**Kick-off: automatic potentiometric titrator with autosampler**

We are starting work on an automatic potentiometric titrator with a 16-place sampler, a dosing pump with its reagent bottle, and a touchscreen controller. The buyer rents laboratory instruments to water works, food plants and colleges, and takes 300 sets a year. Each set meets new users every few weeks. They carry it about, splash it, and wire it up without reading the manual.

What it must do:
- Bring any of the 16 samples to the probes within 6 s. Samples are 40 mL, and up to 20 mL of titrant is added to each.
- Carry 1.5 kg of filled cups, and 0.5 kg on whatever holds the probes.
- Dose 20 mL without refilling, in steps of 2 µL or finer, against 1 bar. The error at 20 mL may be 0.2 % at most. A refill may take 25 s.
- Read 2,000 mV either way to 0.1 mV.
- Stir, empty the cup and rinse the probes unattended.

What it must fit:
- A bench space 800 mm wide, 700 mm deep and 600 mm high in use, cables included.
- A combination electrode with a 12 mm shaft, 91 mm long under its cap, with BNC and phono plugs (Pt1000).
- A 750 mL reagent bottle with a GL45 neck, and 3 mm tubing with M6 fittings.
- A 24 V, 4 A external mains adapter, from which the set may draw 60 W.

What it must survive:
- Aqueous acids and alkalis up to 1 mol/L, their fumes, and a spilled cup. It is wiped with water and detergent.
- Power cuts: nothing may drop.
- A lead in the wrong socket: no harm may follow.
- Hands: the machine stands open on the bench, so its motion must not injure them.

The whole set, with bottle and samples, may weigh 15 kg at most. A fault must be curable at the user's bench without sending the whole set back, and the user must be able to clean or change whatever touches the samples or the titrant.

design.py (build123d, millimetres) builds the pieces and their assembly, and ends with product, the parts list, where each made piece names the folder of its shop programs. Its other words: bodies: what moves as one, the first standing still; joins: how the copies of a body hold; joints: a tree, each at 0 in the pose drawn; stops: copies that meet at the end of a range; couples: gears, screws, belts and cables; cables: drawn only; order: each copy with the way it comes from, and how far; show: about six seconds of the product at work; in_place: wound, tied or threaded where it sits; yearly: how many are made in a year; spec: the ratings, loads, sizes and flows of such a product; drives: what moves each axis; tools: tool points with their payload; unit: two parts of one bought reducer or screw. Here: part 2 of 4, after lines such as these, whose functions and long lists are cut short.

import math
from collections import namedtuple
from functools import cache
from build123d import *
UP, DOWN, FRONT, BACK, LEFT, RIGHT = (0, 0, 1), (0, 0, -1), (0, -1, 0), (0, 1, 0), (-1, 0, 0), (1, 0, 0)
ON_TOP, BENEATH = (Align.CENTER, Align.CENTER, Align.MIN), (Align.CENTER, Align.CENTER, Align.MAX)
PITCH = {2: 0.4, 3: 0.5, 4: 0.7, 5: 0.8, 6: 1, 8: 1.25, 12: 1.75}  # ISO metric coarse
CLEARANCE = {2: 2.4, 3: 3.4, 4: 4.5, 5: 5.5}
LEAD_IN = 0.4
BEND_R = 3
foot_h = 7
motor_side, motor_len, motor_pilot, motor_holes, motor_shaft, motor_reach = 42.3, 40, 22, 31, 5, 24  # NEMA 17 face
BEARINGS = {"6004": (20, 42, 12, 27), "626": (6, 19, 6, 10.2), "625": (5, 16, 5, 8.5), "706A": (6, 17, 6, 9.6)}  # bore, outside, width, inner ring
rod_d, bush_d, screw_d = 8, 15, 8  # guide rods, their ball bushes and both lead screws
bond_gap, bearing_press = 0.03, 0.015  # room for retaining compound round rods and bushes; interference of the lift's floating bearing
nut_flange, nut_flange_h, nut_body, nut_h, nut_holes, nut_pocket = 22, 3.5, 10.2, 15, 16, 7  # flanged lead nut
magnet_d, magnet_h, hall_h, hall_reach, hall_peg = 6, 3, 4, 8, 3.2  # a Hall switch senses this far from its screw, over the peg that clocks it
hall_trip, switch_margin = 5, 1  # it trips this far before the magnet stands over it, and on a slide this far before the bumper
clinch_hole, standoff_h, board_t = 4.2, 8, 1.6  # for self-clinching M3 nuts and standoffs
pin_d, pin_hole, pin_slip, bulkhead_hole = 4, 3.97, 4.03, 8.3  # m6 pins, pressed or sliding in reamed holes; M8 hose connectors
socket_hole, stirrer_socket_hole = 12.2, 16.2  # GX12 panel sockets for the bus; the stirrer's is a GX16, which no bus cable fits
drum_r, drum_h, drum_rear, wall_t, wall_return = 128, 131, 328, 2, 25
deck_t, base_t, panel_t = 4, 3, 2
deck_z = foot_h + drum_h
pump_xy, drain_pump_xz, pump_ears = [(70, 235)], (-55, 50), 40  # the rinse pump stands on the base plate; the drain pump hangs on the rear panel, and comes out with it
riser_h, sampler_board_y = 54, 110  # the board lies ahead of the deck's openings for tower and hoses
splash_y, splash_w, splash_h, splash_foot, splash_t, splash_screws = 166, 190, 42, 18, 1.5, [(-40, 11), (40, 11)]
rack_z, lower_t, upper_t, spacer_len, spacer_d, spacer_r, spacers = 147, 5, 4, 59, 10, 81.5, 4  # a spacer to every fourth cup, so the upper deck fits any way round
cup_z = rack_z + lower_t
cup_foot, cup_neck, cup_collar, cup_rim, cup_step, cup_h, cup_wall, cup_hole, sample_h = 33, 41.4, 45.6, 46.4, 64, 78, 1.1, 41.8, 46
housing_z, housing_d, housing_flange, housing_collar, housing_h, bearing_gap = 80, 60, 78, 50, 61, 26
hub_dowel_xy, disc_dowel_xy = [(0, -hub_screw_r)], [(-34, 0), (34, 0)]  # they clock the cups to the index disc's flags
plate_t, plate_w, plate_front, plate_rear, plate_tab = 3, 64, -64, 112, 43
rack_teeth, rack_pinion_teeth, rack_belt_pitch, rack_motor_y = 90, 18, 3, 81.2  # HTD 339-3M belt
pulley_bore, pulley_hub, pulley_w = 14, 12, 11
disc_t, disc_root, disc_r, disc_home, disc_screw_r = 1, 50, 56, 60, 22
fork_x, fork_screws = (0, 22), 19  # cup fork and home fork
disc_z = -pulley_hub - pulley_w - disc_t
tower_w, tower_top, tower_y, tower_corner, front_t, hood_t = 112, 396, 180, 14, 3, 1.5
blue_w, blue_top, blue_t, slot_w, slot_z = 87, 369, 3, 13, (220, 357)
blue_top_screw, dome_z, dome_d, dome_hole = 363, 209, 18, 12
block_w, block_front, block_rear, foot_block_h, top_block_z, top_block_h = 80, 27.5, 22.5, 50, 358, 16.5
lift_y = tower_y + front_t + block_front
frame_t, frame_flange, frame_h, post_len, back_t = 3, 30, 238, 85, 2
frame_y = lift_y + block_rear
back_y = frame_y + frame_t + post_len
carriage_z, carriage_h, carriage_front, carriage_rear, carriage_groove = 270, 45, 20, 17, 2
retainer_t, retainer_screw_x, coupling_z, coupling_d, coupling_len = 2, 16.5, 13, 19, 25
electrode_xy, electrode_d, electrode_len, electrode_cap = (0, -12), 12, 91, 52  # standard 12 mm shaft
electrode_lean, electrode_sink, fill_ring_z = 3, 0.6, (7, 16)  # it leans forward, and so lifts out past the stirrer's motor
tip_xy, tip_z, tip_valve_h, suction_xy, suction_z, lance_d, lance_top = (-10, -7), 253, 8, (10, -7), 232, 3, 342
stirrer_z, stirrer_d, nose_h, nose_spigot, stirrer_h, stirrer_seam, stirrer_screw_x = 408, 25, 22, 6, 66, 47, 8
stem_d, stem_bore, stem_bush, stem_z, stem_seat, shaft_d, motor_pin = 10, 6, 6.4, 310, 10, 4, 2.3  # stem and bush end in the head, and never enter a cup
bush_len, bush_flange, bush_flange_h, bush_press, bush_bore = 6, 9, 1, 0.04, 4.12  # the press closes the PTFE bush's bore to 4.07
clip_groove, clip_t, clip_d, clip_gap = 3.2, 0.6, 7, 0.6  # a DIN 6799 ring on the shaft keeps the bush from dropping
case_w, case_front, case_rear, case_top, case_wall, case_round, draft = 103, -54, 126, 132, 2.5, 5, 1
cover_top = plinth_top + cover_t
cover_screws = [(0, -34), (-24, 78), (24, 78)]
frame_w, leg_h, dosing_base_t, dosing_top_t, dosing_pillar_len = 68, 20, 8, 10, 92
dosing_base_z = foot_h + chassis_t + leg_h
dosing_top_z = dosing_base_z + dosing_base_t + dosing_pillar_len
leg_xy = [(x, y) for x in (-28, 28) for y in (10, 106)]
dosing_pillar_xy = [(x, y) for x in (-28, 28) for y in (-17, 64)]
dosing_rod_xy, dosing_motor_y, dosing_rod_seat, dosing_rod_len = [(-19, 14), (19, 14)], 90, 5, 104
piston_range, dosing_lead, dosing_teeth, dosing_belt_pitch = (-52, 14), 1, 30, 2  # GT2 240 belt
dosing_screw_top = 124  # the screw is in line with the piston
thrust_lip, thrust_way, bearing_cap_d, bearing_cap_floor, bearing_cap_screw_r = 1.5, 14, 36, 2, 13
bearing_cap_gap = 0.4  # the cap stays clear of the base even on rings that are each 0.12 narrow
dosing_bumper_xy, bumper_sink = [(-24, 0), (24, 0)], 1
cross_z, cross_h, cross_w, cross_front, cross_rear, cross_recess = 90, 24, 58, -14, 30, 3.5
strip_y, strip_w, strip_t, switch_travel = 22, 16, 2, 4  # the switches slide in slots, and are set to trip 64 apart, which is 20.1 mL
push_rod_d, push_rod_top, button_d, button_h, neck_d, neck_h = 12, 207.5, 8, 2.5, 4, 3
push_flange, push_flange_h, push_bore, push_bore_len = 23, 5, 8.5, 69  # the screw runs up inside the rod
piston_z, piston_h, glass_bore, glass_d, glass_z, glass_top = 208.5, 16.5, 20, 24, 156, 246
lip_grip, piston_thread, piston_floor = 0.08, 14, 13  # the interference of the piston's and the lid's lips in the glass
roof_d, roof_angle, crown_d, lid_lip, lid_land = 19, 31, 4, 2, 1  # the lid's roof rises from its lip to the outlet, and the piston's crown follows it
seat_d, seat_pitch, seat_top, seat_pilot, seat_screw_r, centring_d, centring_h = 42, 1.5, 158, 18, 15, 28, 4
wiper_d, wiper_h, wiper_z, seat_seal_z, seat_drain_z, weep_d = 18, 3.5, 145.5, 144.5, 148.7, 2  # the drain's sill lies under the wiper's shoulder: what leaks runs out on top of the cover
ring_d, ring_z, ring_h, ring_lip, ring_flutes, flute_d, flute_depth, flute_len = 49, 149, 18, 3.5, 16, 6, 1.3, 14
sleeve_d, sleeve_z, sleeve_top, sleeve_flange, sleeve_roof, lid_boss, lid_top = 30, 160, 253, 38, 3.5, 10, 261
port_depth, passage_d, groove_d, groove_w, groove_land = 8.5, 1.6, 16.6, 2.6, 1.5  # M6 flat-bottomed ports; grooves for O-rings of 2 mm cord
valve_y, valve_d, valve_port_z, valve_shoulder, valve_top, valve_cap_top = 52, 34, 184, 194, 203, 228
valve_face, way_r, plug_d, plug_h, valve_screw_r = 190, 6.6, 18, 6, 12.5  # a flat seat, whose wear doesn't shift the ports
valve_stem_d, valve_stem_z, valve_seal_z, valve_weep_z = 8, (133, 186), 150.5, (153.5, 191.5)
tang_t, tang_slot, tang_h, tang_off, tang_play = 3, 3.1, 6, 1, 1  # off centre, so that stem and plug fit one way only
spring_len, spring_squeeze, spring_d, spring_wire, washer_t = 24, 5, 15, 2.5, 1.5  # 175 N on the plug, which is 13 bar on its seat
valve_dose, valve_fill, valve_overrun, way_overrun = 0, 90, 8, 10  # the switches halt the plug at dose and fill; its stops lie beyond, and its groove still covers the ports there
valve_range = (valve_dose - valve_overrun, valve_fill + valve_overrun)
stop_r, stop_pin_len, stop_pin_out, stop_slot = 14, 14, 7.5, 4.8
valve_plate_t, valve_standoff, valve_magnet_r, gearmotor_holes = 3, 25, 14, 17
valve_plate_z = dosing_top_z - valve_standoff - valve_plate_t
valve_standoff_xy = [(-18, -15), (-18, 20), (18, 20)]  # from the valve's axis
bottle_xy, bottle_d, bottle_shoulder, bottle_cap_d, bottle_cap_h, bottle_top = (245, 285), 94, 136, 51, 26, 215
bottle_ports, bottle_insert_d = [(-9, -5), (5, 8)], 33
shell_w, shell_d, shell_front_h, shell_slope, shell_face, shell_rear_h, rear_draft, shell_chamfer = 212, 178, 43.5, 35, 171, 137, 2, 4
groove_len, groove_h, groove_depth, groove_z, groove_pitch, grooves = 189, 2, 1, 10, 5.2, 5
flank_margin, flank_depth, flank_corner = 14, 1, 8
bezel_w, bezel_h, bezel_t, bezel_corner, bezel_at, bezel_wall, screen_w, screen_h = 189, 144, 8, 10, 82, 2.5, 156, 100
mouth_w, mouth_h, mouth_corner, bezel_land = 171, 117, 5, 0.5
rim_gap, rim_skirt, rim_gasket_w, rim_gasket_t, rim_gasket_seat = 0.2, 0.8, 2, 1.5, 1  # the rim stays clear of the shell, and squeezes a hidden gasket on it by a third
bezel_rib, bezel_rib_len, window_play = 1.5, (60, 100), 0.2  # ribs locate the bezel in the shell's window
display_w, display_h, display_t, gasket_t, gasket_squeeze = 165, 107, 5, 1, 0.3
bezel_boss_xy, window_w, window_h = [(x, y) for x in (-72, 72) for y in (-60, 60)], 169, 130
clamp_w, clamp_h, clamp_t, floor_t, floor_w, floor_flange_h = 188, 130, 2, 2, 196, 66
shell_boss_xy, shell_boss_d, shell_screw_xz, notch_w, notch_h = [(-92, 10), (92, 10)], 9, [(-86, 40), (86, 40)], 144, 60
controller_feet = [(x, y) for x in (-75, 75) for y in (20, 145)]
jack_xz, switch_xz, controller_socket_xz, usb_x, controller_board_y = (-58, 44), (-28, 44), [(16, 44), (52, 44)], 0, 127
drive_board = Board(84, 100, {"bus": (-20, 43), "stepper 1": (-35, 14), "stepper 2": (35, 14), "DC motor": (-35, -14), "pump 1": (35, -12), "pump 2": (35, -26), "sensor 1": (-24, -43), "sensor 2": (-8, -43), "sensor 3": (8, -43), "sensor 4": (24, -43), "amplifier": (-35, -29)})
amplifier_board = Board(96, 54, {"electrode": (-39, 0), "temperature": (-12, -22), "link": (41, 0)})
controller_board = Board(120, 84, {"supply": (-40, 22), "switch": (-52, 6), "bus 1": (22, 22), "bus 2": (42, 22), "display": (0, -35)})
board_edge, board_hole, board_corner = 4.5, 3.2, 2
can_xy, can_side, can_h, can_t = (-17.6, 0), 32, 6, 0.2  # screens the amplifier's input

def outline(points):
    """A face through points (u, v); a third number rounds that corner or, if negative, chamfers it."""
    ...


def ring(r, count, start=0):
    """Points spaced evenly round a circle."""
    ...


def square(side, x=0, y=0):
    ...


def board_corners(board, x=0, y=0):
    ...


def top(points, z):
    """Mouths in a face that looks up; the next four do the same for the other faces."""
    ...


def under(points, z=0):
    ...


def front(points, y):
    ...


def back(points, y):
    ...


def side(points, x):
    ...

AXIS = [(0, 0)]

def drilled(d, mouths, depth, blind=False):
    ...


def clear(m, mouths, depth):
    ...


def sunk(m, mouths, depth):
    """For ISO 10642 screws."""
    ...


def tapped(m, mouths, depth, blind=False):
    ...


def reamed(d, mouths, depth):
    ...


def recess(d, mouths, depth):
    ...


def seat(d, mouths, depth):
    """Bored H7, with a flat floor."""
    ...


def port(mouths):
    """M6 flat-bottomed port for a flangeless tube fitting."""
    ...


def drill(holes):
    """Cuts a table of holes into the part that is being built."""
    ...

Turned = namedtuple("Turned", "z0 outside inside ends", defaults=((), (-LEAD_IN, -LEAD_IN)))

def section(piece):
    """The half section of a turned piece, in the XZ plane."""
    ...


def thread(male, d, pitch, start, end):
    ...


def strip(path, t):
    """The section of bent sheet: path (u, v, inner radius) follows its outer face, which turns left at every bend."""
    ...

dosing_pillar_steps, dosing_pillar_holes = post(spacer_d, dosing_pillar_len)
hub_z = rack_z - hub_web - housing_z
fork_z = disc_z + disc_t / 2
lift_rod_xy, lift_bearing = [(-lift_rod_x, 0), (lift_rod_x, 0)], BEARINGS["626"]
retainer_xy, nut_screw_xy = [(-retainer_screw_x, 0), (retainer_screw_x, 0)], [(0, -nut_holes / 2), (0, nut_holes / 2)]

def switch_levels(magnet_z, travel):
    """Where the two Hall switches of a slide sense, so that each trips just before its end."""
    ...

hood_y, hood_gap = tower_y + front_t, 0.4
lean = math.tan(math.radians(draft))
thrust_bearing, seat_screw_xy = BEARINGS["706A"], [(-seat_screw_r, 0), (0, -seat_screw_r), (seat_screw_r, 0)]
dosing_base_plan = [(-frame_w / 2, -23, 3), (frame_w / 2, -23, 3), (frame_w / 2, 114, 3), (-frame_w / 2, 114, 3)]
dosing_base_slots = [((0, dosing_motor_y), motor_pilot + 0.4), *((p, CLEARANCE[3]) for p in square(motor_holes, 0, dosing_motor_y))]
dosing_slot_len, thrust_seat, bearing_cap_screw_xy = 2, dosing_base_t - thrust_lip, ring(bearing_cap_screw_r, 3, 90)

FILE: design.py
dosing_base_holes = {
    "passage": drilled(thrust_way, under(AXIS), dosing_base_t),
    "bearings": seat(thrust_bearing[1], under(AXIS), thrust_seat),
    "bearing cap": tapped(3, under(bearing_cap_screw_xy), dosing_base_t),
    "rods": seat(rod_d + bond_gap, top(dosing_rod_xy, dosing_base_t), dosing_rod_seat),
    "bumpers": recess(8.2, top(dosing_bumper_xy, dosing_base_t), bumper_sink),
    "legs": tapped(4, top(leg_xy, dosing_base_t), dosing_base_t),
    "pillars": sunk(4, under(dosing_pillar_xy), dosing_base_t),
    "strip": tapped(3, side([(strip_y, dosing_base_t / 2)], frame_w / 2), 7, True),
}


def make_dosing_base():
    with BuildPart() as base:
        with BuildSketch():
            add(outline(dosing_base_plan))
            for centre, width in dosing_base_slots:
                with Locations(centre):
                    SlotCenterToCenter(dosing_slot_len, width, rotation=90, mode=Mode.SUBTRACT)
        extrude(amount=dosing_base_t)
        drill(dosing_base_holes)
    return base.part


bearing_cap_z = thrust_seat - 2 * thrust_bearing[2] - bearing_cap_floor
bearing_cap_h = -bearing_cap_z - bearing_cap_gap
bearing_cap_steps = Turned(0, [(bearing_cap_d, bearing_cap_h)], [(thrust_way, bearing_cap_floor), (thrust_bearing[1], bearing_cap_h)])
bearing_cap_holes = {"base": sunk(3, under(bearing_cap_screw_xy), bearing_cap_h)}


def make_bearing_cap():
    """Clamps the outer rings of the dosing screw's matched pair of bearings, which slide into their seats; a nut clamps the inner rings."""
    with BuildPart() as cap:
        revolve(section(bearing_cap_steps), Axis.Z)
        drill(bearing_cap_holes)
    return cap.part


dosing_top_plan = [(-frame_w / 2, -38.5, 3), (frame_w / 2, -38.5, 3), (frame_w / 2, 84, 3), (-frame_w / 2, 84, 3)]
dosing_top_holes = {
    "burette": reamed(seat_pilot, under(AXIS), dosing_top_t),
    "rods": seat(rod_d + bond_gap, under(dosing_rod_xy), dosing_rod_len - dosing_rod_seat - dosing_pillar_len + 0.2),
    "bumpers": recess(8.2, under(dosing_bumper_xy), bumper_sink),
    "coupling": drilled(13, under([(0, valve_y)]), dosing_top_t),
    "seat": sunk(3, under(seat_screw_xy), dosing_top_t),
    "valve plate": tapped(3, under([(x, valve_y + y) for x, y in valve_standoff_xy]), dosing_top_t),
    "cover": tapped(3, top(cover_screws, dosing_top_t), dosing_top_t),
    "pillars": sunk(4, top(dosing_pillar_xy, dosing_top_t), dosing_top_t),
    "strip": tapped(3, side([(strip_y, dosing_top_t / 2)], frame_w / 2), 7, True),
}


def make_dosing_top():
    with BuildPart() as plate:
        extrude(outline(dosing_top_plan), dosing_top_t)
        drill(dosing_top_holes)
    return plate.part


def make_dosing_pillar():
    with BuildPart() as pillar:
        revolve(section(dosing_pillar_steps), Axis.Z)
        drill(dosing_pillar_holes)
    return pillar.part


cross_plan = [(-cross_w / 2, cross_front, -8), (cross_w / 2, cross_front, -8), (cross_w / 2, cross_rear, -3), (-cross_w / 2, cross_rear, -3)]
cross_seat = nut_flange_h + push_flange_h  # the push rod stands on the nut's flange, so the guides carry no thrust and no moment
cross_holes = {
    "screw heads": recess(nut_flange + 0.5, under(AXIS), cross_recess),
    "nut": drilled(nut_body + 0.1, under(AXIS, cross_recess), cross_h - cross_recess - cross_seat),
    "nut screws": clear(3, under(nut_screw_xy, cross_recess), cross_h - cross_recess - cross_seat),
    "bushes": reamed(bush_d + bond_gap, under(dosing_rod_xy), cross_h),
    "flanges": seat(push_flange, top(AXIS, cross_h), cross_seat),
    "magnet": recess(magnet_d + 0.1, side([(strip_y, cross_h / 2)], cross_w / 2), magnet_h),
}


def make_crosspiece():
    with BuildPart() as cross:
        extrude(outline(cross_plan), cross_h)
        drill(cross_holes)
    return cross.part


# The strip stands on the dosing base's underside. Its two Hall switches point away from each other, and each has its screw and its peg in one slot.
strip_len = dosing_top_z + dosing_top_t - dosing_base_z - 1
dosing_magnet_z = cross_z + cross_h / 2 - dosing_base_z
dosing_hall_z = list(zip(switch_levels(dosing_magnet_z, piston_range), (1, -1)))  # where each senses, and on which side its screw lies
dosing_hall_xy = [(0, z + way * hall_reach) for z, way in dosing_hall_z]
strip_holes = {"frame": clear(3, top([(0, dosing_base_t / 2), (0, dosing_top_z + dosing_top_t / 2 - dosing_base_z)], strip_t), strip_t)}


def make_switch_strip():
    with BuildPart() as plate:
        with BuildSketch():
            with Locations((0, strip_len / 2 - 0.5)):
                RectangleRounded(strip_w, strip_len + 1, 2)
            with Locations(*[(0, z + way * hall_reach / 2) for z, way in dosing_hall_z]):
                SlotCenterToCenter(hall_reach + switch_travel, CLEARANCE[3], rotation=90, mode=Mode.SUBTRACT)
        extrude(amount=strip_t)
        drill(strip_holes)
    return plate.part


push_rod_z = cross_z + cross_h - push_flange_h
push_rod_len = push_rod_top - push_rod_z
push_rod_steps = Turned(0, [(push_flange - 0.03, push_flange_h), (push_rod_d, push_rod_len)], [(push_bore, push_bore_len), (0, push_rod_len)])
push_rod_holes = {"screws": tapped(3, under(nut_screw_xy), push_flange_h)}
t_slot = [(neck_d + 0.2, neck_h), (button_d + 0.3, button_h + 0.1)]  # width and height of its mouth and its chamber


def make_push_rod():
    with BuildPart() as rod:
        revolve(section(push_rod_steps), Axis.Z)
        for (width, height), z in zip(t_slot, (push_rod_len, push_rod_len - neck_h)):
            with Locations((0, 0, z)):
                Box(push_rod_d, width, height, align=BENEATH, mode=Mode.SUBTRACT)
        drill(push_rod_holes)
    return rod.part


# Piston stem, piston and all parts of burette and valve have their origin on their own axis, level with their lowest face (the burette seat's with the shoulder over its spigot) or as noted.
button_z = push_rod_top - neck_h - t_slot[1][1]
stem_rise = piston_z - button_z
piston_core, piston_core_h, piston_thread_z = groove_d - 0.1, groove_w + 2 * groove_land, piston_floor - 1.7
piston_relief = 1.6  # the counterbore clears the run-out of the stem's thread, so that the stem bears on the piston's floor
piston_stem_steps = Turned(0, [
    (button_d, button_h), (neck_d, stem_rise),
    (piston_core, stem_rise + groove_land), (piston_core - 3.2, stem_rise + groove_land + groove_w), (piston_core, stem_rise + piston_core_h),
    (piston_thread, stem_rise + piston_thread_z, 1), (piston_thread - 1.5, stem_rise + piston_floor),
])
lip_d, roof_rise = glass_bore + lip_grip, math.tan(math.radians(roof_angle))
crown_top = piston_h + round((lip_d - crown_d) / 2 * roof_rise, 1)
piston_steps = Turned(
    0, [(lip_d, groove_land + groove_w), (glass_bore - 0.2, piston_h - 2.5), (lip_d, piston_h), ((lip_d, crown_d), crown_top)],
    [(groove_d, piston_core_h + piston_relief), (piston_thread, piston_thread_z, 1), (piston_thread - 1.1, piston_floor), (0, crown_top)], (-LEAD_IN, 0),
)


def make_piston_stem():
    with BuildPart() as stem:
        revolve(section(piston_stem_steps), Axis.Z)
    return stem.part


def make_piston():
    """A cup with two lips; an O-ring inside it, which stays dry, keeps the lower lip against the glass."""
    with BuildPart() as piston:
        revolve(section(piston_steps), Axis.Z)
    return piston.part


seat_z = dosing_top_z + dosing_top_t
seat_h = seat_top - seat_z
seat_steps = Turned(
    -4, [(seat_pilot - 0.03, 0), (seat_d, seat_seal_z - seat_z - 1), (seat_d - 2, seat_seal_z - seat_z + 1), (seat_d, cover_top - seat_z), (seat_d - 2, ring_z - seat_z + 1), (seat_d, seat_h, seat_pitch)],
    [(push_rod_d + 1, wiper_z - seat_z), (wiper_d, seat_h - centring_h), (centring_d, seat_h)],
)
seat_holes = {"frame": tapped(3, under(seat_screw_xy), 7.5, True), "drain": drilled(weep_d, back([(0, seat_drain_z - seat_z)], seat_d / 2 - 1), (seat_d - wiper_d) / 2)}
centring_z = seat_top - centring_h
centring_steps = Turned(0, [(centring_d - 0.1, centring_h)], [(glass_bore + 0.5, glass_z - centring_z), (glass_d + 0.3, centring_h)], (-LEAD_IN, 0))
lid_plug, lid_flange = lid_lip + groove_w + lid_land, sleeve_top - sleeve_roof - glass_top  # the lid's origin lies on the glass
lid_steps = Turned(-lid_plug, [(lip_d, lid_lip - lid_plug), (groove_d, -lid_land), (glass_bore - 0.1, 0), (glass_d, lid_flange), (lid_boss, lid_top - glass_top)], ends=(-0.2, -LEAD_IN))
lid_holes = {"port": port(top(AXIS, lid_top - glass_top)), "passage": drilled(passage_d, under(AXIS, -lid_plug), lid_plug + lid_top - glass_top - port_depth)}
sleeve_h, lip_z = sleeve_top - sleeve_z, ring_h - ring_lip
sleeve_steps = Turned(0, [(sleeve_flange, ring_z + lip_z - sleeve_z), (sleeve_d, sleeve_h)], [(glass_d + 1, sleeve_h - sleeve_roof), (lid_boss + 0.4, sleeve_h)], (-LEAD_IN, 3))
ring_steps = Turned(0, [(ring_d, ring_h)], [(seat_d, lip_z - 3, seat_pitch), (seat_d - 1.6, lip_z), (sleeve_d + 0.4, ring_h)], (-0.8, 1.5))
flute_xy = ring(ring_d / 2 + flute_d / 2 - flute_depth, ring_flutes)


def make_burette_seat():
    with BuildPart() as burette_seat:
        revolve(section(seat_steps), Axis.Z)
        drill(seat_holes)
    return burette_seat.part


def make_centring_ring():
    with BuildPart() as centring:
        revolve(section(centring_steps), Axis.Z)
    return centring.part


def make_cylinder_lid():
    """Its lip seals on the glass at the roof's lower edge, so all air rises to the outlet; the O-ring behind the lip stays dry."""
    with BuildPart() as lid:
        revolve(section(lid_steps), Axis.Z)
        with Locations((0, 0, -lid_plug)):
            Cone(roof_d / 2, 0, roof_d / 2 * roof_rise, align=ON_TOP, mode=Mode.SUBTRACT)
        drill(lid_holes)
    return lid.part


def make_sleeve():
    with BuildPart() as sleeve:
        revolve(section(sleeve_steps), Axis.Z)
    return sleeve.part


def make_ring_nut():
    with BuildPart() as nut:
        revolve(section(ring_steps), Axis.Z)
        with Locations(*[(x, y, ring_h) for x, y in flute_xy]):
            Cylinder(flute_d / 2, flute_len, align=BENEATH, mode=Mode.SUBTRACT)
    return nut.part


# Valve body, stem, plug and cap have their origin on the pump's cover.
face_z, port_z, shoulder_z, body_top, cap_top, stem_low, stem_top, stem_seal = (z - cover_top for z in (valve_face, valve_port_z, valve_shoulder, valve_top, valve_cap_top, *valve_stem_z, valve_seal_z))
valve_thread, valve_bore = 26, valve_stem_d + 0.2
valve_body_steps = Turned(-3, [(16, 0), (valve_d, shoulder_z), (valve_thread, body_top, 1.5)], [(valve_bore, face_z - 0.3), ((valve_bore, valve_bore + 0.6), face_z), (plug_d + 0.4, body_top)])
port_ways = (LEFT, RIGHT, BACK)  # to the head, the burette and the bottle
valve_ports = [([(x * valve_d / 2, y * valve_d / 2, port_z)], (x, y, 0)) for x, y, _ in port_ways]
valve_body_holes = {
    "cover": tapped(3, under(ring(valve_screw_r, 3, 90)), 11, True),
    **{f"port {k}": port(mouth) for k, mouth in enumerate(valve_ports)},
    **{f"passage {k}": drilled(passage_d, mouth, valve_d / 2 - way_r + 0.4, True) for k, mouth in enumerate(valve_ports)},
    "risers": drilled(passage_d, top([(x * way_r, y * way_r) for x, y, _ in port_ways], face_z), face_z - port_z + 0.4, True),
    "lower weep": drilled(weep_d, front([(0, valve_weep_z[0] - cover_top)], -valve_d / 2), (valve_d - valve_bore) / 2 + 1),
    "upper weep": drilled(weep_d, front([(0, valve_weep_z[1] - cover_top)], -valve_d / 2), (valve_d - plug_d) / 2 + 1),
}
valve_stem_steps = Turned(stem_low, [(valve_stem_d, stem_seal - 1), (valve_bore - 2.5, stem_seal + 1), (valve_stem_d, stem_top)])
plug_low, plug_top = stem_top - tang_h + tang_play, face_z + plug_h
plug_steps = Turned(plug_low, [(valve_stem_d, face_z), (plug_d, plug_top), (7.8, plug_top + 6)])
plug_way = (180 - way_overrun, 180 + 2 * way_overrun)  # where its groove starts, and how far it runs round
spring_z = plug_top + washer_t
valve_cap_steps = Turned(shoulder_z, [(valve_d - 2, cap_top)], [(valve_thread + 0.3, shoulder_z + 2.5), (valve_thread, body_top + 0.5, 1.5), (valve_thread - 1.6, body_top + 3.5), (spring_d + 1, spring_z + spring_len), (0, cap_top)], (-LEAD_IN, 2))


def cut_tang(z):
    """Leaves a blade on a shaft's lower end."""
    with Locations(*[(0, tang_off + s * (tang_t + valve_stem_d) / 2, z) for s in (-1, 1)]):
        Box(valve_stem_d, valve_stem_d, tang_h, align=ON_TOP, mode=Mode.SUBTRACT)


def cut_tang_slot(z, depth):
    with Locations((0, tang_off, z)):
        Box(2 * valve_stem_d, tang_slot, depth, align=BENEATH, mode=Mode.SUBTRACT)


def make_valve_body():
    with BuildPart() as body:
        revolve(section(valve_body_steps), Axis.Z)
        drill(valve_body_holes)
    return body.part


def make_valve_stem():
    with BuildPart() as stem:
        revolve(section(valve_stem_steps), Axis.Z)
        cut_tang(stem_low)
        cut_tang_slot(stem_top, tang_h)
    return stem.part


def make_valve_plug():
    """A groove in its face joins burette and head; a quarter turn on, burette and bottle; halfway it is shut."""
    with BuildPart() as plug:
        revolve(section(plug_steps), Axis.Z)
        cut_tang(plug_low)
        with BuildSketch(Plane.XY.offset(face_z)):
            SlotArc(Edge.make_circle(way_r, start_angle=plug_way[0], end_angle=sum(plug_way)), passage_d)
        extrude(amount=passage_d, mode=Mode.SUBTRACT)
    return plug.part


def make_valve_cap():
    with BuildPart() as cap:
        revolve(section(valve_cap_steps), Axis.Z)
    return cap.part


def make_valve_spring():
    with BuildPart() as spring:
        Cylinder(spring_d / 2, spring_len, align=ON_TOP)
        Cylinder(spring_d / 2 - spring_wire, spring_len, align=ON_TOP, mode=Mode.SUBTRACT)
    return spring.part


valve_coupling_z, coupling_flange, coupling_flange_h, coupling_thread_r = valve_plate_z + valve_plate_t + hall_h + 1, 38, 7, 12
valve_coupling_h = valve_stem_z[0] + tang_h - tang_play - valve_coupling_z  # the stem stands on the floor of its slot
valve_coupling_steps = Turned(0, [(coupling_flange, coupling_flange_h), (11.5, valve_coupling_h)], [(4.05, 9), (0, valve_coupling_h)])
valve_coupling_holes = {
    "magnet": recess(magnet_d + 0.1, under([(valve_magnet_r, 0)]), magnet_h),
    "stop pin": reamed(pin_hole, under([(-stop_r, 0)]), coupling_flange_h),
    "key way": drilled(3.2, front([(0, coupling_flange_h / 2)], -coupling_flange / 2), coupling_flange / 2 - coupling_thread_r, True),
    "set screw": tapped(3, front([(0, coupling_flange_h / 2)], -coupling_thread_r), coupling_thread_r - 1.3),
}


def make_valve_coupling():
    with BuildPart() as coupling:
        revolve(section(valve_coupling_steps), Axis.Z)
        cut_tang_slot(valve_coupling_h, tang_h - tang_play)
        drill(valve_coupling_holes)
    return coupling.part


# Each switch senses beyond its end of the quarter turn, so that it trips when groove and port are in line.
trip_angle = 2 * math.degrees(math.asin(hall_trip / 2 / valve_magnet_r))
valve_peg_xy, valve_hall_xy = ([ring(r, 1, angle)[0] for angle in (valve_dose - trip_angle, valve_fill + trip_angle)] for r in (valve_magnet_r, valve_magnet_r + hall_reach))
valve_plate_plan = [(-22.5, -20, 2), (26, -20, 2), (26, 0, 2), (22.5, 4, 2), (22.5, 26, 2), (-22.5, 26, 2)]
valve_plate_holes = {
    "standoffs": clear(3, under(valve_standoff_xy), valve_plate_t),
    "switches": clear(3, under(valve_hall_xy), valve_plate_t),
    "pegs": clear(3, under(valve_peg_xy), valve_plate_t),
    "pilot": drilled(7.2, under(AXIS), valve_plate_t),
    "gearmotor": sunk(3, top(ring(gearmotor_holes / 2, 2, 135), valve_plate_t), valve_plate_t),
}


def make_valve_plate():
    """The coupling's pin runs in the curved slot, and meets its ends only if a switch fails."""
    play = math.degrees((stop_slot - pin_d) / 2 / stop_r)
    with BuildPart() as plate:
        with BuildSketch():
            add(outline(valve_plate_plan))
            SlotArc(Edge.make_circle(stop_r, start_angle=180 + valve_range[0] + play, end_angle=180 + valve_range[1] - play), stop_slot, mode=Mode.SUBTRACT)
        extrude(amount=valve_plate_t)
        drill(valve_plate_holes)
    return plate.part


# ======================================================================================================================
# Controller

slope = math.radians(shell_slope)
face = Plane((0, shell_front_h * lean, shell_front_h), x_dir=RIGHT, z_dir=(0, -math.sin(slope), math.cos(slope)))
screen = Plane(face.from_local_coords((0, bezel_at, 0)), x_dir=RIGHT, z_dir=face.z_dir)
rear_wall = Plane((0, shell_d, 0), x_dir=RIGHT, z_dir=(0, -math.cos(math.radians(rear_draft)), -math.sin(math.radians(rear_draft))))  # looks inward; its y runs up
rear_flange = rear_wall.offset(case_wall)


def shell_side(corner, below):
    """The controller seen from the side, drawn on below the bench."""
    ridge, rear_lean = face.from_local_coords((0, shell_face, 0)), math.tan(math.radians(rear_draft))
    return outline([(below * lean, below), (face.origin.Y, face.origin.Z, corner), (ridge.Y, ridge.Z, corner), (shell_d - shell_rear_h * rear_lean, shell_rear_h, corner), (shell_d - below * rear_lean, below)])


def between_flanks(inset, below):
    return Plane.XZ * outline([(s * (shell_w / 2 - inset - z * lean), z) for s, z in ((-1, below), (1, below), (1, 2 * shell_rear_h), (-1, 2 * shell_rear_h))])


@cache
def shell_body(inset=0):
    """The controller's outer shape or, inset by its wall, the room inside. It stands on z = 0."""
    with BuildPart() as body:
        with BuildSketch(Plane.YZ):
            add(shell_side(10, -20))
            if inset:
                offset(amount=-inset)
        extrude(amount=shell_w, both=True)
        extrude(between_flanks(inset and inset + flank_depth, -20), 2 * shell_d, both=True, mode=Mode.INTERSECT)
        flanks = [body.faces().sort_by(Axis.X)[k] for k in (0, -1)]
        chamfer([e for f in flanks for e in f.edges() if e.center().Z > 0], shell_chamfer - 0.6 * inset)
        split(bisect_by=Plane.XY)
    return body.part


def shell_window():
    """The opening under the bezel; its sides follow the mould's pull, and window_h is what they leave free square to the face."""
    with BuildPart() as window:
        with BuildSketch(screen.offset(2)), Locations((0, (2 + case_wall / 2) * math.tan(slope))):
            RectangleRounded(window_w, window_h + case_wall * math.tan(slope), 3)
        extrude(amount=8, dir=DOWN)
    return window.part


def shell_grooves():
    with BuildPart() as cut:
        with BuildSketch(Plane((0, 0, 0), x_dir=RIGHT, z_dir=(0, -1, lean)).offset(-groove_depth)):
            with Locations(*[(0, groove_z + k * groove_pitch) for k in range(grooves)]):
                SlotOverall(groove_len, groove_h)
        extrude(amount=2 * groove_depth)
    return cut.part


def shell_recesses(margin=flank_margin):
    """A shallow panel in each flank, open toward the bench."""
    with BuildPart() as cut:
        with BuildSketch(Plane.YZ) as panel:
            add(shell_side(0, -30))
            offset(amount=-margin, kind=Kind.INTERSECTION)
            fillet(panel.vertices(), flank_corner)
        extrude(amount=shell_w, both=True)
        extrude(between_flanks(flank_depth, -30), 2 * shell_d, both=True, mode=Mode.SUBTRACT)
        split(bisect_by=Plane.XY)
    return cut.part


def shell_bosses():
    """Two cored bosses for M4 inserts, each tied to the side wall by a rib."""
    height = shell_front_h + 15
    with BuildPart() as bosses:
        for x, y in shell_boss_xy:
            with Locations((x, y, floor_t)):
                Cone(shell_boss_d / 2 - 0.3, shell_boss_d / 2 + 0.25, height, align=ON_TOP)
            extrude(Plane.YZ.offset(x) * outline([(y - 0.5, floor_t + 2), (y + 0.5, floor_t + 2), (y + 1, height), (y - 1, height)]), 12, dir=(x, 0, 0))
            with Locations((x, y, floor_t)):
                Cylinder(2.5, 7, align=ON_TOP, mode=Mode.SUBTRACT)
                Cone(2.5, 2.1, shell_front_h - 1, align=ON_TOP, mode=Mode.SUBTRACT)
        add(shell_body(case_wall / 2), mode=Mode.INTERSECT)
    return bosses.part


def on_plane(plane, points):
    """Mouths in a plane, which the holes enter from behind."""
    return [tuple(plane.from_local_coords((u, v, 0))) for u, v in points], tuple(-plane.z_dir)


shell_notch = [(s * w, z, r) for s, w, z, r in ((-1, notch_w / 2 + 2, -1, 0), (1, notch_w / 2 + 2, -1, 0), (1, notch_w / 2, notch_h, 5), (-1, notch_w / 2, notch_h, 5))]
shell_holes = {"floor": clear(3, on_plane(rear_wall, shell_screw_xz), case_wall)}


def make_controller_shell():
    with BuildPart() as shell:
        add(shell_body())
        add(shell_body(case_wall), mode=Mode.SUBTRACT)
        add(shell_bosses())
        add(shell_window(), mode=Mode.SUBTRACT)
        add(shell_grooves(), mode=Mode.SUBTRACT)
        add(shell_recesses(), mode=Mode.SUBTRACT)
        extrude(Plane.XZ.offset(-shell_d) * outline(shell_notch), 10, mode=Mode.SUBTRACT)  # for the sockets
        drill(shell_holes)
    return shell.part


display_z = display_t - case_wall  # the display lies on the clamp plate, and the bezel's lip presses the gasket on its glass
bezel_lip = display_z + gasket_t - gasket_squeeze


def bezel_body():
    with BuildPart() as body:
        with BuildSketch(Plane.XY.offset(rim_gap)):
            RectangleRounded(bezel_w, bezel_h, bezel_corner)
        extrude(amount=bezel_t - rim_gap, taper=5)
        fillet(body.faces().sort_by(Axis.Z)[-1].edges(), 2)
    return body.part


def bezel_rim(inset):
    with BuildSketch() as sketch:
        RectangleRounded(bezel_w - 2 * inset, bezel_h - 2 * inset, bezel_corner - inset)
    return sketch.sketch


def funnel(z0, z1, margin=0):
    """The bevel round the screen or, with a margin, its back."""
    with BuildPart() as bevel:
        for z, width, height, corner in ((z0, screen_w, screen_h, 1), (z1, mouth_w, mouth_h, mouth_corner)):
            with BuildSketch(Plane.XY.offset(z)):
                RectangleRounded(width + 2 * margin, height + 2 * margin, corner + margin)
        loft(ruled=True)
    return bevel.part


def bezel_window():
    with BuildPart() as window:
        with BuildSketch(Plane.XY.offset(bezel_lip)):
            RectangleRounded(screen_w, screen_h, 1)
        extrude(amount=bezel_land)
        add(funnel(bezel_lip + bezel_land, bezel_t))
    return window.part


def make_bezel():
    """The clamp plate stops on its bosses, which sets the squeeze of both gaskets."""
    ceiling, rib_end = bezel_t - bezel_wall, 0.2 - case_wall
    with BuildPart() as bezel:
        add(bezel_body())
        extrude(bezel_rim(bezel_wall), ceiling, taper=3, mode=Mode.SUBTRACT)
        extrude(bezel_rim(rim_skirt), rim_gasket_seat, mode=Mode.SUBTRACT)
        add(funnel(bezel_lip, bezel_t - bezel_land, 3.5))
        with BuildSketch(Plane.XY.offset(ceiling)):
            with GridLocations(window_w - 2 * window_play - bezel_rib, 0, 2, 1):
                Rectangle(bezel_rib, bezel_rib_len[0])  # these two also centre the display
            with GridLocations(0, window_h - 2 * window_play - bezel_rib, 1, 2):
                Rectangle(bezel_rib_len[1], bezel_rib)
        extrude(amount=rib_end - ceiling, taper=0.5)
        chamfer([edge for end in bezel.faces().group_by(Axis.Z)[0] for edge in end.edges()], LEAD_IN)
        with BuildSketch(Plane.XY.offset(1)), GridLocations(0, display_h + 1.6, 1, 2):
            Rectangle(bezel_rib_len[1], 1.2)  # ribs that centre the display up the slope
        extrude(amount=ceiling - 1)
        with Locations(*[(x, y, -case_wall) for x, y in bezel_boss_xy]):
            Cone(3.6, 3.7, ceiling + case_wall, align=ON_TOP)
            Cylinder(2, 4.5, align=ON_TOP, mode=Mode.SUBTRACT)
            Cone(2, 1.8, ceiling + case_wall, align=ON_TOP, mode=Mode.SUBTRACT)
        add(bezel_window(), mode=Mode.SUBTRACT)
    return bezel.part


clamp_holes = {"bezel": clear(3, under(bezel_boss_xy), clamp_t)}


def make_screen_clamp():
    """Bears on the shell from inside, and backs the display."""
    with BuildPart() as plate:
        with BuildSketch():
            add(outline([(s * clamp_w / 2, t * clamp_h / 2, -10) for s, t in ((-1, -1), (1, -1), (1, 1), (-1, 1))]))
            RectangleRounded(display_w - 25, display_h - 25, 5, mode=Mode.SUBTRACT)
        extrude(amount=clamp_t)
        drill(clamp_holes)
    return plate.part


floor_holes = {
    "bosses": clear(4, under(shell_boss_xy), floor_t),
    "feet": drilled(clinch_hole, under(controller_feet), floor_t),
    "standoffs": drilled(clinch_hole, top(board_corners(controller_board, 0, controller_board_y), floor_t), floor_t),
    "shell": drilled(clinch_hole, on_plane(rear_flange, shell_screw_xz), floor_t),
    "sockets": drilled(socket_hole, on_plane(rear_flange, controller_socket_xz), floor_t),
    "jack": drilled(8.2, on_plane(rear_flange, [jack_xz]), floor_t),
}

def make_controller_floor():
    heel, toe = rear_flange.from_local_coords((0, 0, 0)), rear_flange.from_local_coords((0, floor_flange_h, 0))
    with BuildPart() as floor:
        extrude(Plane.YZ * strip([(4.5, 0), (heel.Y + heel.Z * math.tan(math.radians(rear_draft)), 0, BEND_R), (toe.Y, toe.Z)], floor_t), floor_w / 2, both=True)
        with BuildSketch(rear_flange):
            with Locations(switch_xz):
                Rectangle(19.2, 12.9)  # standard cut-out of a 21 x 15 rocker switch
            with Locations((usb_x, standoff_h + board_t + 6)):
                RectangleRounded(14, 13, 1)  # for a USB-B plug
        extrude(amount=floor_t, mode=Mode.SUBTRACT)
        with BuildSketch(), Locations((0, 50)), GridLocations(10, 0, 11, 1):
            SlotOverall(36, 3, rotation=90)  # vents
        extrude(amount=floor_t, mode=Mode.SUBTRACT)
        drill(floor_holes)
    return floor.part


# ======================================================================================================================
# Circuit boards

def bare(board):
    with BuildSketch() as sketch:
        RectangleRounded(board.w, board.h, board_corner)
        with Locations(*board_corners(board)):
            Circle(board_hole / 2, mode=Mode.SUBTRACT)
    return sketch.sketch


def make_drive_board():
    with BuildPart() as board:
        extrude(bare(drive_board), board_t)
    return board.part


def make_amplifier_board():
    with BuildPart() as board:
        extrude(bare(amplifier_board), board_t)
    return board.part


def make_controller_board():
    with BuildPart() as board:
        extrude(bare(controller_board), board_t)
    return board.part


# ======================================================================================================================
# Bought parts, modelled simply

def lathe(*points):
    """A solid of revolution through (radius, z)."""
    with BuildPart() as part:
        revolve(Plane.XZ * outline(list(points)), Axis.Z)
    return part.part


def tube(d, bore, z0, z1):
    return lathe((bore / 2, z0), (d / 2, z0), (d / 2, z1), (bore / 2, z1))


def hexagon(flats, z0, z1):
    with BuildPart() as part:
        with BuildSketch(Plane.XY.offset(z0)):
            RegularPolygon(flats / 2, 6, major_radius=False)
        extrude(amount=z1 - z0)
    return part.part


def screw_size(name):
    standard, size = name.split()
    return standard, *(int(v) for v in size[1:].split("x"))


@cache
def make_screw(name):
    standard, m, length = screw_size(name)
    r, shank = m / 2, [(0, -length), (m / 2, -length, -0.1 * m)]
    cap, button = {2: 1.9, 3: 2.75, 4: 3.5, 5: 4.25, 6: 5}[m], 0.95 * m
    head, key, high = {
        "ISO4762": ([(r, 0), (cap, 0), (cap, m, -0.1 * m), (0, m)], 0.8 * m, m),
        "ISO7380": ([(r, 0), (button, 0), (button, 0.08 * m), (0.75 * m, 0.35 * m, m / 2), (0.4 * m, 0.55 * m), (0, 0.55 * m)], 0.62 * m, 0.55 * m),
        "ISO10642": ([(r, -0.62 * m), (1.12 * m, 0), (0, 0)], 0.62 * m, 0),
        "ISO4026": ([(r, 0), (0, 0)], 0.5 * m, 0),
    }[standard]
    with BuildPart() as screw:
        add(lathe(*shank, *head))
        add(hexagon(key, high - 0.4 * m, high), mode=Mode.SUBTRACT)
    return screw.part


def make_nut(m, flats, high):
    with BuildPart() as nut:
        add(hexagon(flats, 0, high))
        add(lathe((m / 2, 0), (flats / 2, 0), (0.6 * flats, 0.06 * flats), (0.6 * flats, high - 0.06 * flats), (flats / 2, high), (m / 2, high)), mode=Mode.INTERSECT)
    return nut.part


def make_hex_spacer(m, length):
    """Male below z = 0, female above."""
    with BuildPart() as spacer:
        add(hexagon({3: 5.5, 4: 7}[m], 0, length))
        Cylinder(m / 2, 2 * m - (m == 4), align=BENEATH)
        with Locations((0, 0, length)):
            Cylinder(m / 2, 8, align=BENEATH, mode=Mode.SUBTRACT)
    return spacer.part


def spacer_threads(m, length):
    return [thread(True, m, PITCH[m], (0, 0, 0), (0, 0, (m == 4) - 2 * m)), thread(False, m, PITCH[m], (0, 0, length), (0, 0, length - 8))]


def make_inner_ring(name):
    bore, _, width, shoulder = BEARINGS[name]
    return lathe((bore / 2, 0, -0.3), (shoulder / 2, 0), (shoulder / 2, width), (bore / 2, width, -0.3))


def make_outer_ring(name):
    _, outside, width, shoulder = BEARINGS[name]
    r, seal = shoulder / 2 + 0.05, outside / 2 - (outside - shoulder) / 4
    return lathe((r, 0.3), (seal, 0.3), (seal, 0), (outside / 2, 0, -0.3), (outside / 2, width, -0.3), (seal, width), (seal, width - 0.3), (r, width - 0.3))


def make_foot(d):
    """Hangs from z = 0; its screw bears 3 below."""
    return lathe((1.7, 0), (d / 2, 0), (d / 2 - 1.2, -foot_h, 1), (3.2, -foot_h), (3.2, -3), (1.7, -3))


def make_bumper(high):
    return lathe((0, 0), (4, 0), (3.35, -high), (0, -high))


def make_pin(length):
    return lathe((0, 0), (pin_d / 2, 0, -0.4), (pin_d / 2, length, -0.4), (0, length))


def make_bullet_pin(length):
    return lathe((0, 0), (pin_d / 2, 0, -0.4), (pin_d / 2, length - 3, 2), (0.5, length, 0.5), (0, length))


def make_dome_plug():
    """In the blue panel, whose face lies at z = 0."""
    r = dome_hole / 2
    return lathe((r - 1, -blue_t - 1.5), (r, -blue_t - 1.5), (r + 0.5, -blue_t), (r, -blue_t), (r, 0), (dome_d / 2, 0), (dome_d / 2 - 2.5, 3, 5), (0, 3), (0, 1.5), (r - 1, 1.5))


def make_wiper():
    """Its lip points up."""
    r = push_rod_d / 2
    return lathe((r + 0.6, 0), (wiper_d / 2, 0, -0.3), (wiper_d / 2, wiper_h - 1), (r + 1.5, wiper_h - 1), (r + 0.4, wiper_h), (r - 0.15, wiper_h), (r + 0.6, wiper_h - 1.5))


def make_clinch_nut():
    return lathe((1.5, -0.9), (clinch_hole / 2, -0.9), (clinch_hole / 2, 0), (3.15, 0), (3.15, 1.5), (1.5, 1.5))


def make_grommet(d, bore, t):
    """In a hole d of a sheet from z = 0 to t."""
    return lathe((bore / 2, -1.5), (d / 2, -1.5), (d / 2 + 0.6, 0), (d / 2, 0), (d / 2, t), (d / 2 + 1.5, t), (d / 2 + 1.5, t + 1.5), (bore / 2, t + 1.5))


def cut_flat(d, z0, z1):
    """The 0.5 flat of a D-shaft, on +X."""
    with Locations((d / 2 - 0.5, 0, z0)):
        Box(1, d, z1 - z0, align=(Align.MIN, Align.CENTER, Align.MIN), mode=Mode.SUBTRACT)


def plain_threads(m, mouths, depth):
    return {"screws": tapped(m, mouths, depth)}


stepper_holes, stepper_plug = plain_threads(3, top(square(motor_holes), 0), 4.5), (0, -motor_side / 2 - 5, 6 - motor_len)


def make_stepper():
    """Its face lies at z = 0, and its shaft points up."""
    with BuildPart() as motor:
        extrude(outline([(x, y, -4) for x, y in ring(motor_side / math.sqrt(2), 4, 45)]), -motor_len)
        Cylinder(motor_pilot / 2, 2, align=ON_TOP)
        with Locations(stepper_plug):
            Box(16, 6, 7, align=(Align.CENTER, Align.MIN, Align.CENTER))
        add(lathe((0, -37.1), (2.55, -37.1), (2.55, -30.1), (11.1, -30.1), (11.1, -7.9), (2.55, -7.9), (2.55, 2), (0, 2)), mode=Mode.SUBTRACT)
        drill(stepper_holes)
    return motor.part


def make_stepper_rotor():
    with BuildPart() as rotor:
        add(tube(motor_shaft, 0, -37, motor_reach))
        add(tube(22, 0, -30, -8))
        cut_flat(motor_shaft, 4, motor_reach)
    return rotor.part


def tip_r(teeth, pitch):
    """A timing pulley's outer radius, a little under its pitch line."""
    return teeth * pitch / math.tau - 0.127 * pitch


def toothed(teeth, pitch, z0, z1):
    with BuildPart() as wheel:
        with BuildSketch(Plane.XY.offset(z0)):
            Circle(tip_r(teeth, pitch))
            with PolarLocations(tip_r(teeth, pitch) - 0.1 * pitch, teeth):
                Circle(0.29 * pitch, mode=Mode.SUBTRACT)
        extrude(amount=z1 - z0)
    return wheel.part


rack_pulley_holes = {"set screw": tapped(4, side([(0, -7)], 13), 7), "disc": tapped(3, under(ring(disc_screw_r, 3, 90), disc_z + disc_t), 7), "dowels": recess(pin_d, under(disc_dowel_xy, disc_z + disc_t), 6)}


def make_rack_pulley():
    with BuildPart() as pulley:
        add(toothed(rack_teeth, rack_belt_pitch, -pulley_hub - pulley_w, -pulley_hub))
        add(tube(26, 0, -pulley_hub, 0))
        add(tube(pulley_bore, 0, disc_z, 0), mode=Mode.SUBTRACT)
        drill(rack_pulley_holes)
    return pulley.part


# Small pulleys, in their motor's frame: teeth, pitch, length of the hub, where the teeth begin, and their width
rack_pinion, dosing_pulley = (rack_pinion_teeth, rack_belt_pitch, 7, pulley_hub, pulley_w), (dosing_teeth, dosing_belt_pitch, 0, 18, 7)


def pinion_holes(pinion):
    """The set screw sits in the hub or, if there is none, between the flanges."""
    teeth, pitch, hub, start, width = pinion
    z, r = (start - 1 - hub / 2, 8) if hub else (start + width / 2, tip_r(teeth, pitch))
    return {"set screw": tapped(3, side([(0, z)], r), r - 1)}


def make_pinion(pinion):
    teeth, pitch, hub, start, width = pinion
    flange = 2 * tip_r(teeth, pitch) + 4.5
    with BuildPart() as pulley:
        add(tube(16, 0, start - 1 - hub, start))
        add(tube(flange, 0, start - 1, start))
        add(toothed(teeth, pitch, start, start + width))
        add(tube(flange, 0, start + width, start + width + 1))
        add(tube(motor_shaft, 0, 0, start + width + 1), mode=Mode.SUBTRACT)
        drill(pinion_holes(pinion))
    return pulley.part


def make_belt(r0, r1, span, width, thick):
    """Round a wheel at the origin and another at +Y; its teeth are left out."""
    def loop(a, b):
        s = (a - b) / span
        c = math.sqrt(1 - s * s)
        with BuildSketch() as sketch:
            with BuildLine():
                first, second = [(k * a * c, a * s) for k in (-1, 1)], [(k * b * c, span + b * s) for k in (-1, 1)]
                ThreePointArc(first[0], (0, -a), first[1])
                Line(first[1], second[1])
                ThreePointArc(second[1], (0, span + b), second[0])
                Line(second[0], first[0])
            make_face()
        return sketch.sketch

    with BuildPart() as belt:
        extrude(loop(r0 + thick, r1 + thick), width, dir=UP)
        extrude(loop(r0, r1), width, dir=UP, mode=Mode.SUBTRACT)
    return belt.part


fork_holes = {"ears": drilled(3.2, back([(0, s * fork_screws / 2) for s in (-1, 1)], 3), 3)}


def make_fork():
    """Its back lies at y = 0, and the disc passes at z = 0."""
    half = [(0, 13), (3, 13), (3, 6.5), (12.5, 6.5), (12.5, 2.5), (2.5, 2.5)]
    with BuildPart() as fork:
        extrude(Plane.YZ * outline(half + [(y, -z) for y, z in half[::-1]]), 3.3, both=True)
        drill(fork_holes)
    return fork.part


hall_holes = plain_threads(3, under(AXIS), hall_h)


def make_hall_switch():
    with BuildPart() as switch:
        extrude(outline([(-4, -4, 1), (hall_reach + 4, -4, 1), (hall_reach + 4, 4, 1), (-4, 4, 1)]), hall_h)
        with Locations((hall_reach, 0)):
            Cylinder(hall_peg / 2, 1.8, align=BENEATH)
        drill(hall_holes)
    return switch.part


lift_screw_z, lift_thread = deck_z + motor_reach + 1, (13.5, 19.5)  # the locknut's thread, from the screw's lower end


def make_lift_screw():
    shoulder, upper = deck_z + foot_block_h - lift_screw_z, top_block_z - lift_screw_z
    with BuildPart() as screw:
        revolve(section(Turned(0, [(motor_shaft, lift_thread[0]), (6, shoulder), (screw_d, upper - 0.3), (5 - 0.02, upper + 5)])), Axis.Z)
        cut_flat(motor_shaft, 0, 12)
    return screw.part


dosing_thread = (thrust_lip - dosing_pulley[3] + 1, 0.5 - 2 * thrust_bearing[2])  # the locknut's thread


def make_dosing_screw():
    """Its shoulder lies at z = 0."""
    low = dosing_thread[0] - dosing_pulley[4] - 2
    with BuildPart() as screw:
        revolve(section(Turned(low, [(motor_shaft, dosing_thread[0]), (thrust_bearing[0], 0), (screw_d, dosing_screw_top - dosing_base_z - thrust_seat)])), Axis.Z)
        cut_flat(motor_shaft, low, dosing_thread[0] - 1)
    return screw.part


lead_nut_screws = {"screws": clear(3, under(nut_screw_xy, -nut_flange_h), nut_flange_h)}


def make_lead_nut():
    """The flange hangs under z = 0."""
    with BuildPart() as nut:
        revolve(section(Turned(-nut_flange_h, [(nut_flange, 0), (nut_body, nut_h - nut_flange_h)], [(screw_d + 0.06, nut_h - nut_flange_h)])), Axis.Z)
        drill(lead_nut_screws)
    return nut.part


coupling_holes = plain_threads(3, side([(0, 5), (0, coupling_len - 5)], coupling_d / 2), coupling_d / 2 - 1)


def make_lift_coupling():
    with BuildPart() as coupling:
        add(tube(coupling_d, motor_shaft, 0, coupling_len))
        drill(coupling_holes)
    return coupling.part


def make_rod(length):
    return lathe((0, 0), (rod_d / 2, 0, -0.5), (rod_d / 2, length, -0.5), (0, length))


def make_bush(length):
    return lathe((rod_d / 2 + 0.02, 0), (bush_d / 2, 0, -0.4), (bush_d / 2, length, -0.4), (rod_d / 2 + 0.02, length))


def round_motor(d, length, boss, boss_h, shaft, holes):
    with BuildPart() as motor:
        add(lathe((0, -length), (d / 2, -length, 1), (d / 2, 0), (boss / 2, 0), (boss / 2, boss_h), (shaft / 2 + 0.03, boss_h), (shaft / 2 + 0.03, -8.05), (0, -8.05)))
        drill(holes)
    return motor.part


stirrer_motor_len, gearmotor_len = 32, 54
stirrer_motor_holes = plain_threads(2, top([(-stirrer_screw_x, 0), (stirrer_screw_x, 0)], 0), 4.5)
gearmotor_threads = plain_threads(3, top(ring(gearmotor_holes / 2, 2, 135), 0), 6)


def make_gearmotor_shaft():
    with BuildPart() as shaft:
        add(tube(4, 0, -8, 14))
        cut_flat(4, 4, 14)
    return shaft.part


liquid_pump_holes = {"ears": clear(3, top([(s * pump_ears / 2, 0) for s in (-1, 1)], 2), 2)}
liquid_pump_ports = [(-8, 28, 42), (8, 28, 42)]


def make_liquid_pump():
    with BuildPart() as pump:
        Box(pump_ears + 10, 26, 2, align=ON_TOP)
        with Locations((0, 5, 1)):
            Box(30, 16, 31, align=ON_TOP)
        with Locations((0, 25, 2)):
            Box(30, 24, 30, align=ON_TOP)
        with Locations((0, -20, 17)):
            Cylinder(13.5, 40, rotation=(90, 0, 0))
        with Locations(*liquid_pump_ports):
            Cylinder(2.25, 10, align=BENEATH)
        drill(liquid_pump_holes)
    return pump.part


fitting_bore, bulkhead_tail = 2.5, [(0, -20), (2, -20), (2.5, -16), (2.2, -16), (2.2, -10), (4, -10)]


def make_hose_fitting(rise):
    """M8 bulkhead with a barb at each end; the tall one holds a check valve."""
    with BuildPart() as fitting:
        add(lathe(*bulkhead_tail, (4, rise), (2.2, rise), (2.2, rise + 6), (2.5, rise + 6), (2, rise + 10), (0, rise + 10)))
        add(hexagon(12, 0, 4))
        if rise > 20:
            add(hexagon(13, rise - 14, rise))
        add(tube(fitting_bore, 0, -20, rise + 10), mode=Mode.SUBTRACT)
    return fitting.part


def make_drain_connector():
    """M8 bulkhead whose nut grips the suction tube from outside, so that nothing in the waste line is narrower than the tip."""
    with BuildPart() as fitting:
        add(lathe(*bulkhead_tail, (4, 14), (0, 14)))
        add(hexagon(12, 0, 4))
        add(hexagon(10, 6, 14))
        add(tube(fitting_bore, 0, -20, 4), mode=Mode.SUBTRACT)
        add(tube(lance_d + 0.1, 0, 4, 14), mode=Mode.SUBTRACT)
    return fitting.part


def make_stirrer_bush():
    """At its free sizes; the flange hangs under z = 0."""
    r = (stem_bush + bush_press) / 2
    return lathe((bush_bore / 2, -bush_flange_h), (bush_flange / 2, -bush_flange_h), (bush_flange / 2, 0), (r, 0), (r, bush_len, -0.3), (bush_bore / 2, bush_len))


def make_shaft_clip():
    """Its mouth opens toward +X."""
    with BuildPart() as clip:
        add(tube(clip_d, clip_groove, 0, clip_t))
        extrude(outline([(0, -1), (clip_d / 2, -2.2), (clip_d / 2, 2.2), (0, 1)]), clip_t, mode=Mode.SUBTRACT)
    return clip.part


def make_rinse_barb():
    return lathe((1.25, -7), (3, -7), (3, 0), (3.8, 0), (3.8, 1.5), (2.2, 1.5), (2.2, 6), (2.5, 6), (2, 9), (1.25, 9))


def make_tip_valve():
    """Plugs into the dosing tip, which ends at z = 0; its diaphragm opens only to the piston's pressure."""
    return lathe((0.2, -tip_valve_h), (1, -tip_valve_h), (1.4, 2 - tip_valve_h), (1.4, 0), (0.5, 0), (0.5, 4), (0.2, 4))


def make_y_piece():
    """The stem points along +Z; two branches point the other way."""
    with BuildPart() as piece:
        Sphere(3.6)
        for turn in (0, 150, 210):
            Cylinder(2.6, 11, rotation=(0, turn, 0), align=ON_TOP)
    return piece.part


fitting_len = 18.5


def make_tube_fitting():
    """The tube passes right through; the ferrule grips it and seals on the port's floor, at z = 0."""
    with BuildPart() as fitting:
        add(lathe((1.5, 0), (2.3, 0), (2.3, 3), (3, 3), (3, 11), (4, 11, -0.6), (4, fitting_len, -0.5), (1.55, fitting_len), (1.55, 3), (1.5, 3)))
        with Locations((0, 0, 12)), PolarLocations(4.2, 10):
            Cylinder(0.6, 7, align=ON_TOP, mode=Mode.SUBTRACT)
    return fitting.part


def make_electrode_cap():
    low, high = fill_ring_z
    return lathe((0, 0), (7.2, 0), (7.2, low), (6.8, low), (6.8, high), (7.2, high), (6.8, 22), (5.2, 42), (3.2, electrode_cap, 1), (0, electrode_cap))


def make_fill_ring():
    with BuildPart() as band:
        add(tube(15, 13.6, *fill_ring_z))
        drill({"fill hole": drilled(3, front([(0, sum(fill_ring_z) / 2)], -7.5), 2)})
    return band.part


def make_electrode_bulb():
    return lathe((0, 0), (4, 0, 3.9), (4, 6), (3, 7), (3, 11), (0, 11))


neck_top, bottle_thread = bottle_top - 10, (45, 4)  # GL45


def make_bottle():
    r, neck = bottle_d / 2, bottle_top - bottle_cap_h
    return lathe((0, 0), (r, 0, 8), (r, bottle_shoulder, 22), (19, neck - 12, 8), (19, neck - 6), (22, neck - 5, 1), (22, neck - 2, 1), (20, neck - 1), (20, neck + 2), (22.5, neck + 2), (22.5, neck_top), (16, neck_top), (16, neck - 13.5, 11), (r - 2.5, bottle_shoulder - 1, 19), (r - 2.5, 4, 5), (0, 4))


bottle_insert_holes = {"ports": port(top(bottle_ports, bottle_cap_h)), "passages": drilled(3.1, top(bottle_ports, bottle_cap_h), 10)}
insert_z, insert_flange = bottle_cap_h - 10, bottle_cap_h - 4


def make_bottle_cap():
    r, opening = bottle_cap_d / 2, bottle_insert_d / 2 + 0.2
    with BuildPart() as cap:
        add(lathe((22.5, 0), (r, 0), (r, bottle_cap_h, 2), (opening, bottle_cap_h), (opening, insert_flange), (22.5, insert_flange)))
        with Locations((0, 0, 3)), PolarLocations(r + 0.5, 30):
            Cylinder(1.4, bottle_cap_h, align=ON_TOP, mode=Mode.SUBTRACT)
    return cap.part


def make_bottle_insert():
    """The cap clamps it on the bottle's rim."""
    with BuildPart() as insert:
        add(lathe((0, insert_z), (21, insert_z), (21, insert_flange), (bottle_insert_d / 2, insert_flange), (bottle_insert_d / 2, bottle_cap_h, -0.4), (0, bottle_cap_h)))
        drill(bottle_insert_holes)
    return insert.part


def make_sample():
    spread = (cup_neck - cup_foot) / 2 / (cup_step + 0.8 - cup_wall)
    r = cup_foot / 2 - cup_wall - 0.02
    return lathe((0, cup_wall), (r, cup_wall, 1), (r + spread * (sample_h - cup_wall), sample_h), (0, sample_h))


def make_socket(d, barrel):
    """The panel's outer face lies at z = 0."""
    return lathe((0, -13), (3, -13), (3, -9), (d / 2, -9), (d / 2, 0), (d / 2 + 1.5, 0), (d / 2 + 1.5, 1.5), (d / 2, 1.5), (d / 2, barrel), (0, barrel))


plug_len = 32


def make_plug(d, barrel):
    return lathe((d / 2, 2), (d / 2 + 1.7, 2), (d / 2 + 1.7, 12), (d / 2 + 0.7, 12), (d / 2 + 0.7, 24), (3.5, 26), (3.5, plug_len), (0, plug_len), (0, barrel + 1), (d / 2, barrel + 1))


def make_shield_can():
    with BuildPart() as can:
        Box(can_side, can_side, can_h, align=ON_TOP)
        Box(can_side - 2 * can_t, can_side - 2 * can_t, can_h - can_t, align=ON_TOP, mode=Mode.SUBTRACT)
    return can.part


def make_rocker_switch():
    with BuildPart() as switch:
        Box(19, 12.7, 11, align=BENEATH)
        Box(7.8, 4.8, 17.1, align=BENEATH)
        Box(21, 15, 2, align=ON_TOP)
        extrude(Plane.XZ * outline([(-8, 2), (8, 2), (8, 5), (-8, 3)]), 5, both=True)
    return switch.part


def make_display():
    """Its glass ends at z = 0; the driver board lies behind."""
    with BuildPart() as display:
        Box(display_w, display_h, display_t, align=BENEATH)
        Box(display_w - 35, display_h - 35, display_t + 8, align=BENEATH)
    return display.part


def make_gasket():
    """Hangs under z = 0, at its free thickness."""
    with BuildPart() as gasket:
        with BuildSketch():
            RectangleRounded(screen_w + 6.5, screen_h + 6.5, 3)
            RectangleRounded(screen_w + 0.5, screen_h + 0.5, 1, mode=Mode.SUBTRACT)
        extrude(amount=-gasket_t)
    return gasket.part


def make_rim_gasket():
    """Hangs under z = 0, at its free thickness."""
    with BuildPart() as gasket:
        with BuildSketch():
            add(bezel_rim(rim_skirt + 0.1))
            add(bezel_rim(rim_skirt + 0.1 + rim_gasket_w), mode=Mode.SUBTRACT)
        extrude(amount=-rim_gasket_t)
    return gasket.part


# ======================================================================================================================
# Where everything stands

def upright(y, z):
    """A plate that stands across the bench, with its z toward the viewer."""
    return Plane((0, y, z), x_dir=RIGHT, z_dir=FRONT).location


def facing(point, out, x_dir=None):
    return Plane(point, x_dir=x_dir, z_dir=out).location


def mouths(frame, h, rise=0):
    """A place on each of the holes h of the piece at frame, with z pointing out of it."""
    return [frame * facing(Vector(p) + Vector(h.out) * (rise - h.sink), h.out) for p in h.at]


def spots(frame, points, z=0):
    return [frame * Pos(x, y, z) for x, y in points]


FLIP = Rot(180, 0, 0)
drum_at, deck_at, housing_at = Pos(0, 0, foot_h), Pos(0, 0, deck_z - deck_t), Pos(0, 0, housing_z)
rear_panel_at, hub_at, disc_at = upright(drum_rear + panel_t, foot_h), housing_at * Pos(0, 0, hub_z), housing_at * Pos(0, 0, disc_z)
lower_deck_at, upper_deck_at = Pos(0, 0, rack_z), Pos(0, 0, cup_z + spacer_len)
rack_motor_at = housing_at * Pos(0, rack_motor_y) * FLIP
rack_stator_at = rack_motor_at * Rot(0, 0, -45)
forks_at = [housing_at * Pos(x, plate_front, fork_z) for x in fork_x]
liquid_pumps_at = [rear_panel_at * Pos(*drain_pump_xz, panel_t) * Rot(0, 0, 180), *spots(drum_at, pump_xy, base_t)]  # the drain pump's motor is above its wet end
sampler_board_at, splash_at = drum_at * Pos(0, sampler_board_y, standoff_h), drum_at * Pos(0, splash_y, base_t)
foot_block_at, top_block_at, carriage_at = Pos(0, lift_y, deck_z), Pos(0, lift_y, top_block_z), Pos(0, lift_y, carriage_z)
lift_motor_at = foot_block_at * Rot(0, 0, 90)
lift_coupling_at, lift_screw_at = lift_motor_at * Pos(0, 0, coupling_z), lift_motor_at * Pos(0, 0, lift_screw_z - deck_z)
lift_bearing_at, retainer_at, lift_nut_at = foot_block_at * Pos(0, 0, foot_block_h - lift_bearing[2]), foot_block_at * Pos(0, 0, foot_block_h), carriage_at * Pos(0, 0, nut_pocket)
frame_at, hood_at = Pos(0, frame_y, deck_z), Pos(0, hood_y, deck_z)
tower_front_at, blue_at, tower_back_at = upright(hood_y, deck_z), upright(tower_y, deck_z), upright(back_y + back_t, deck_z)
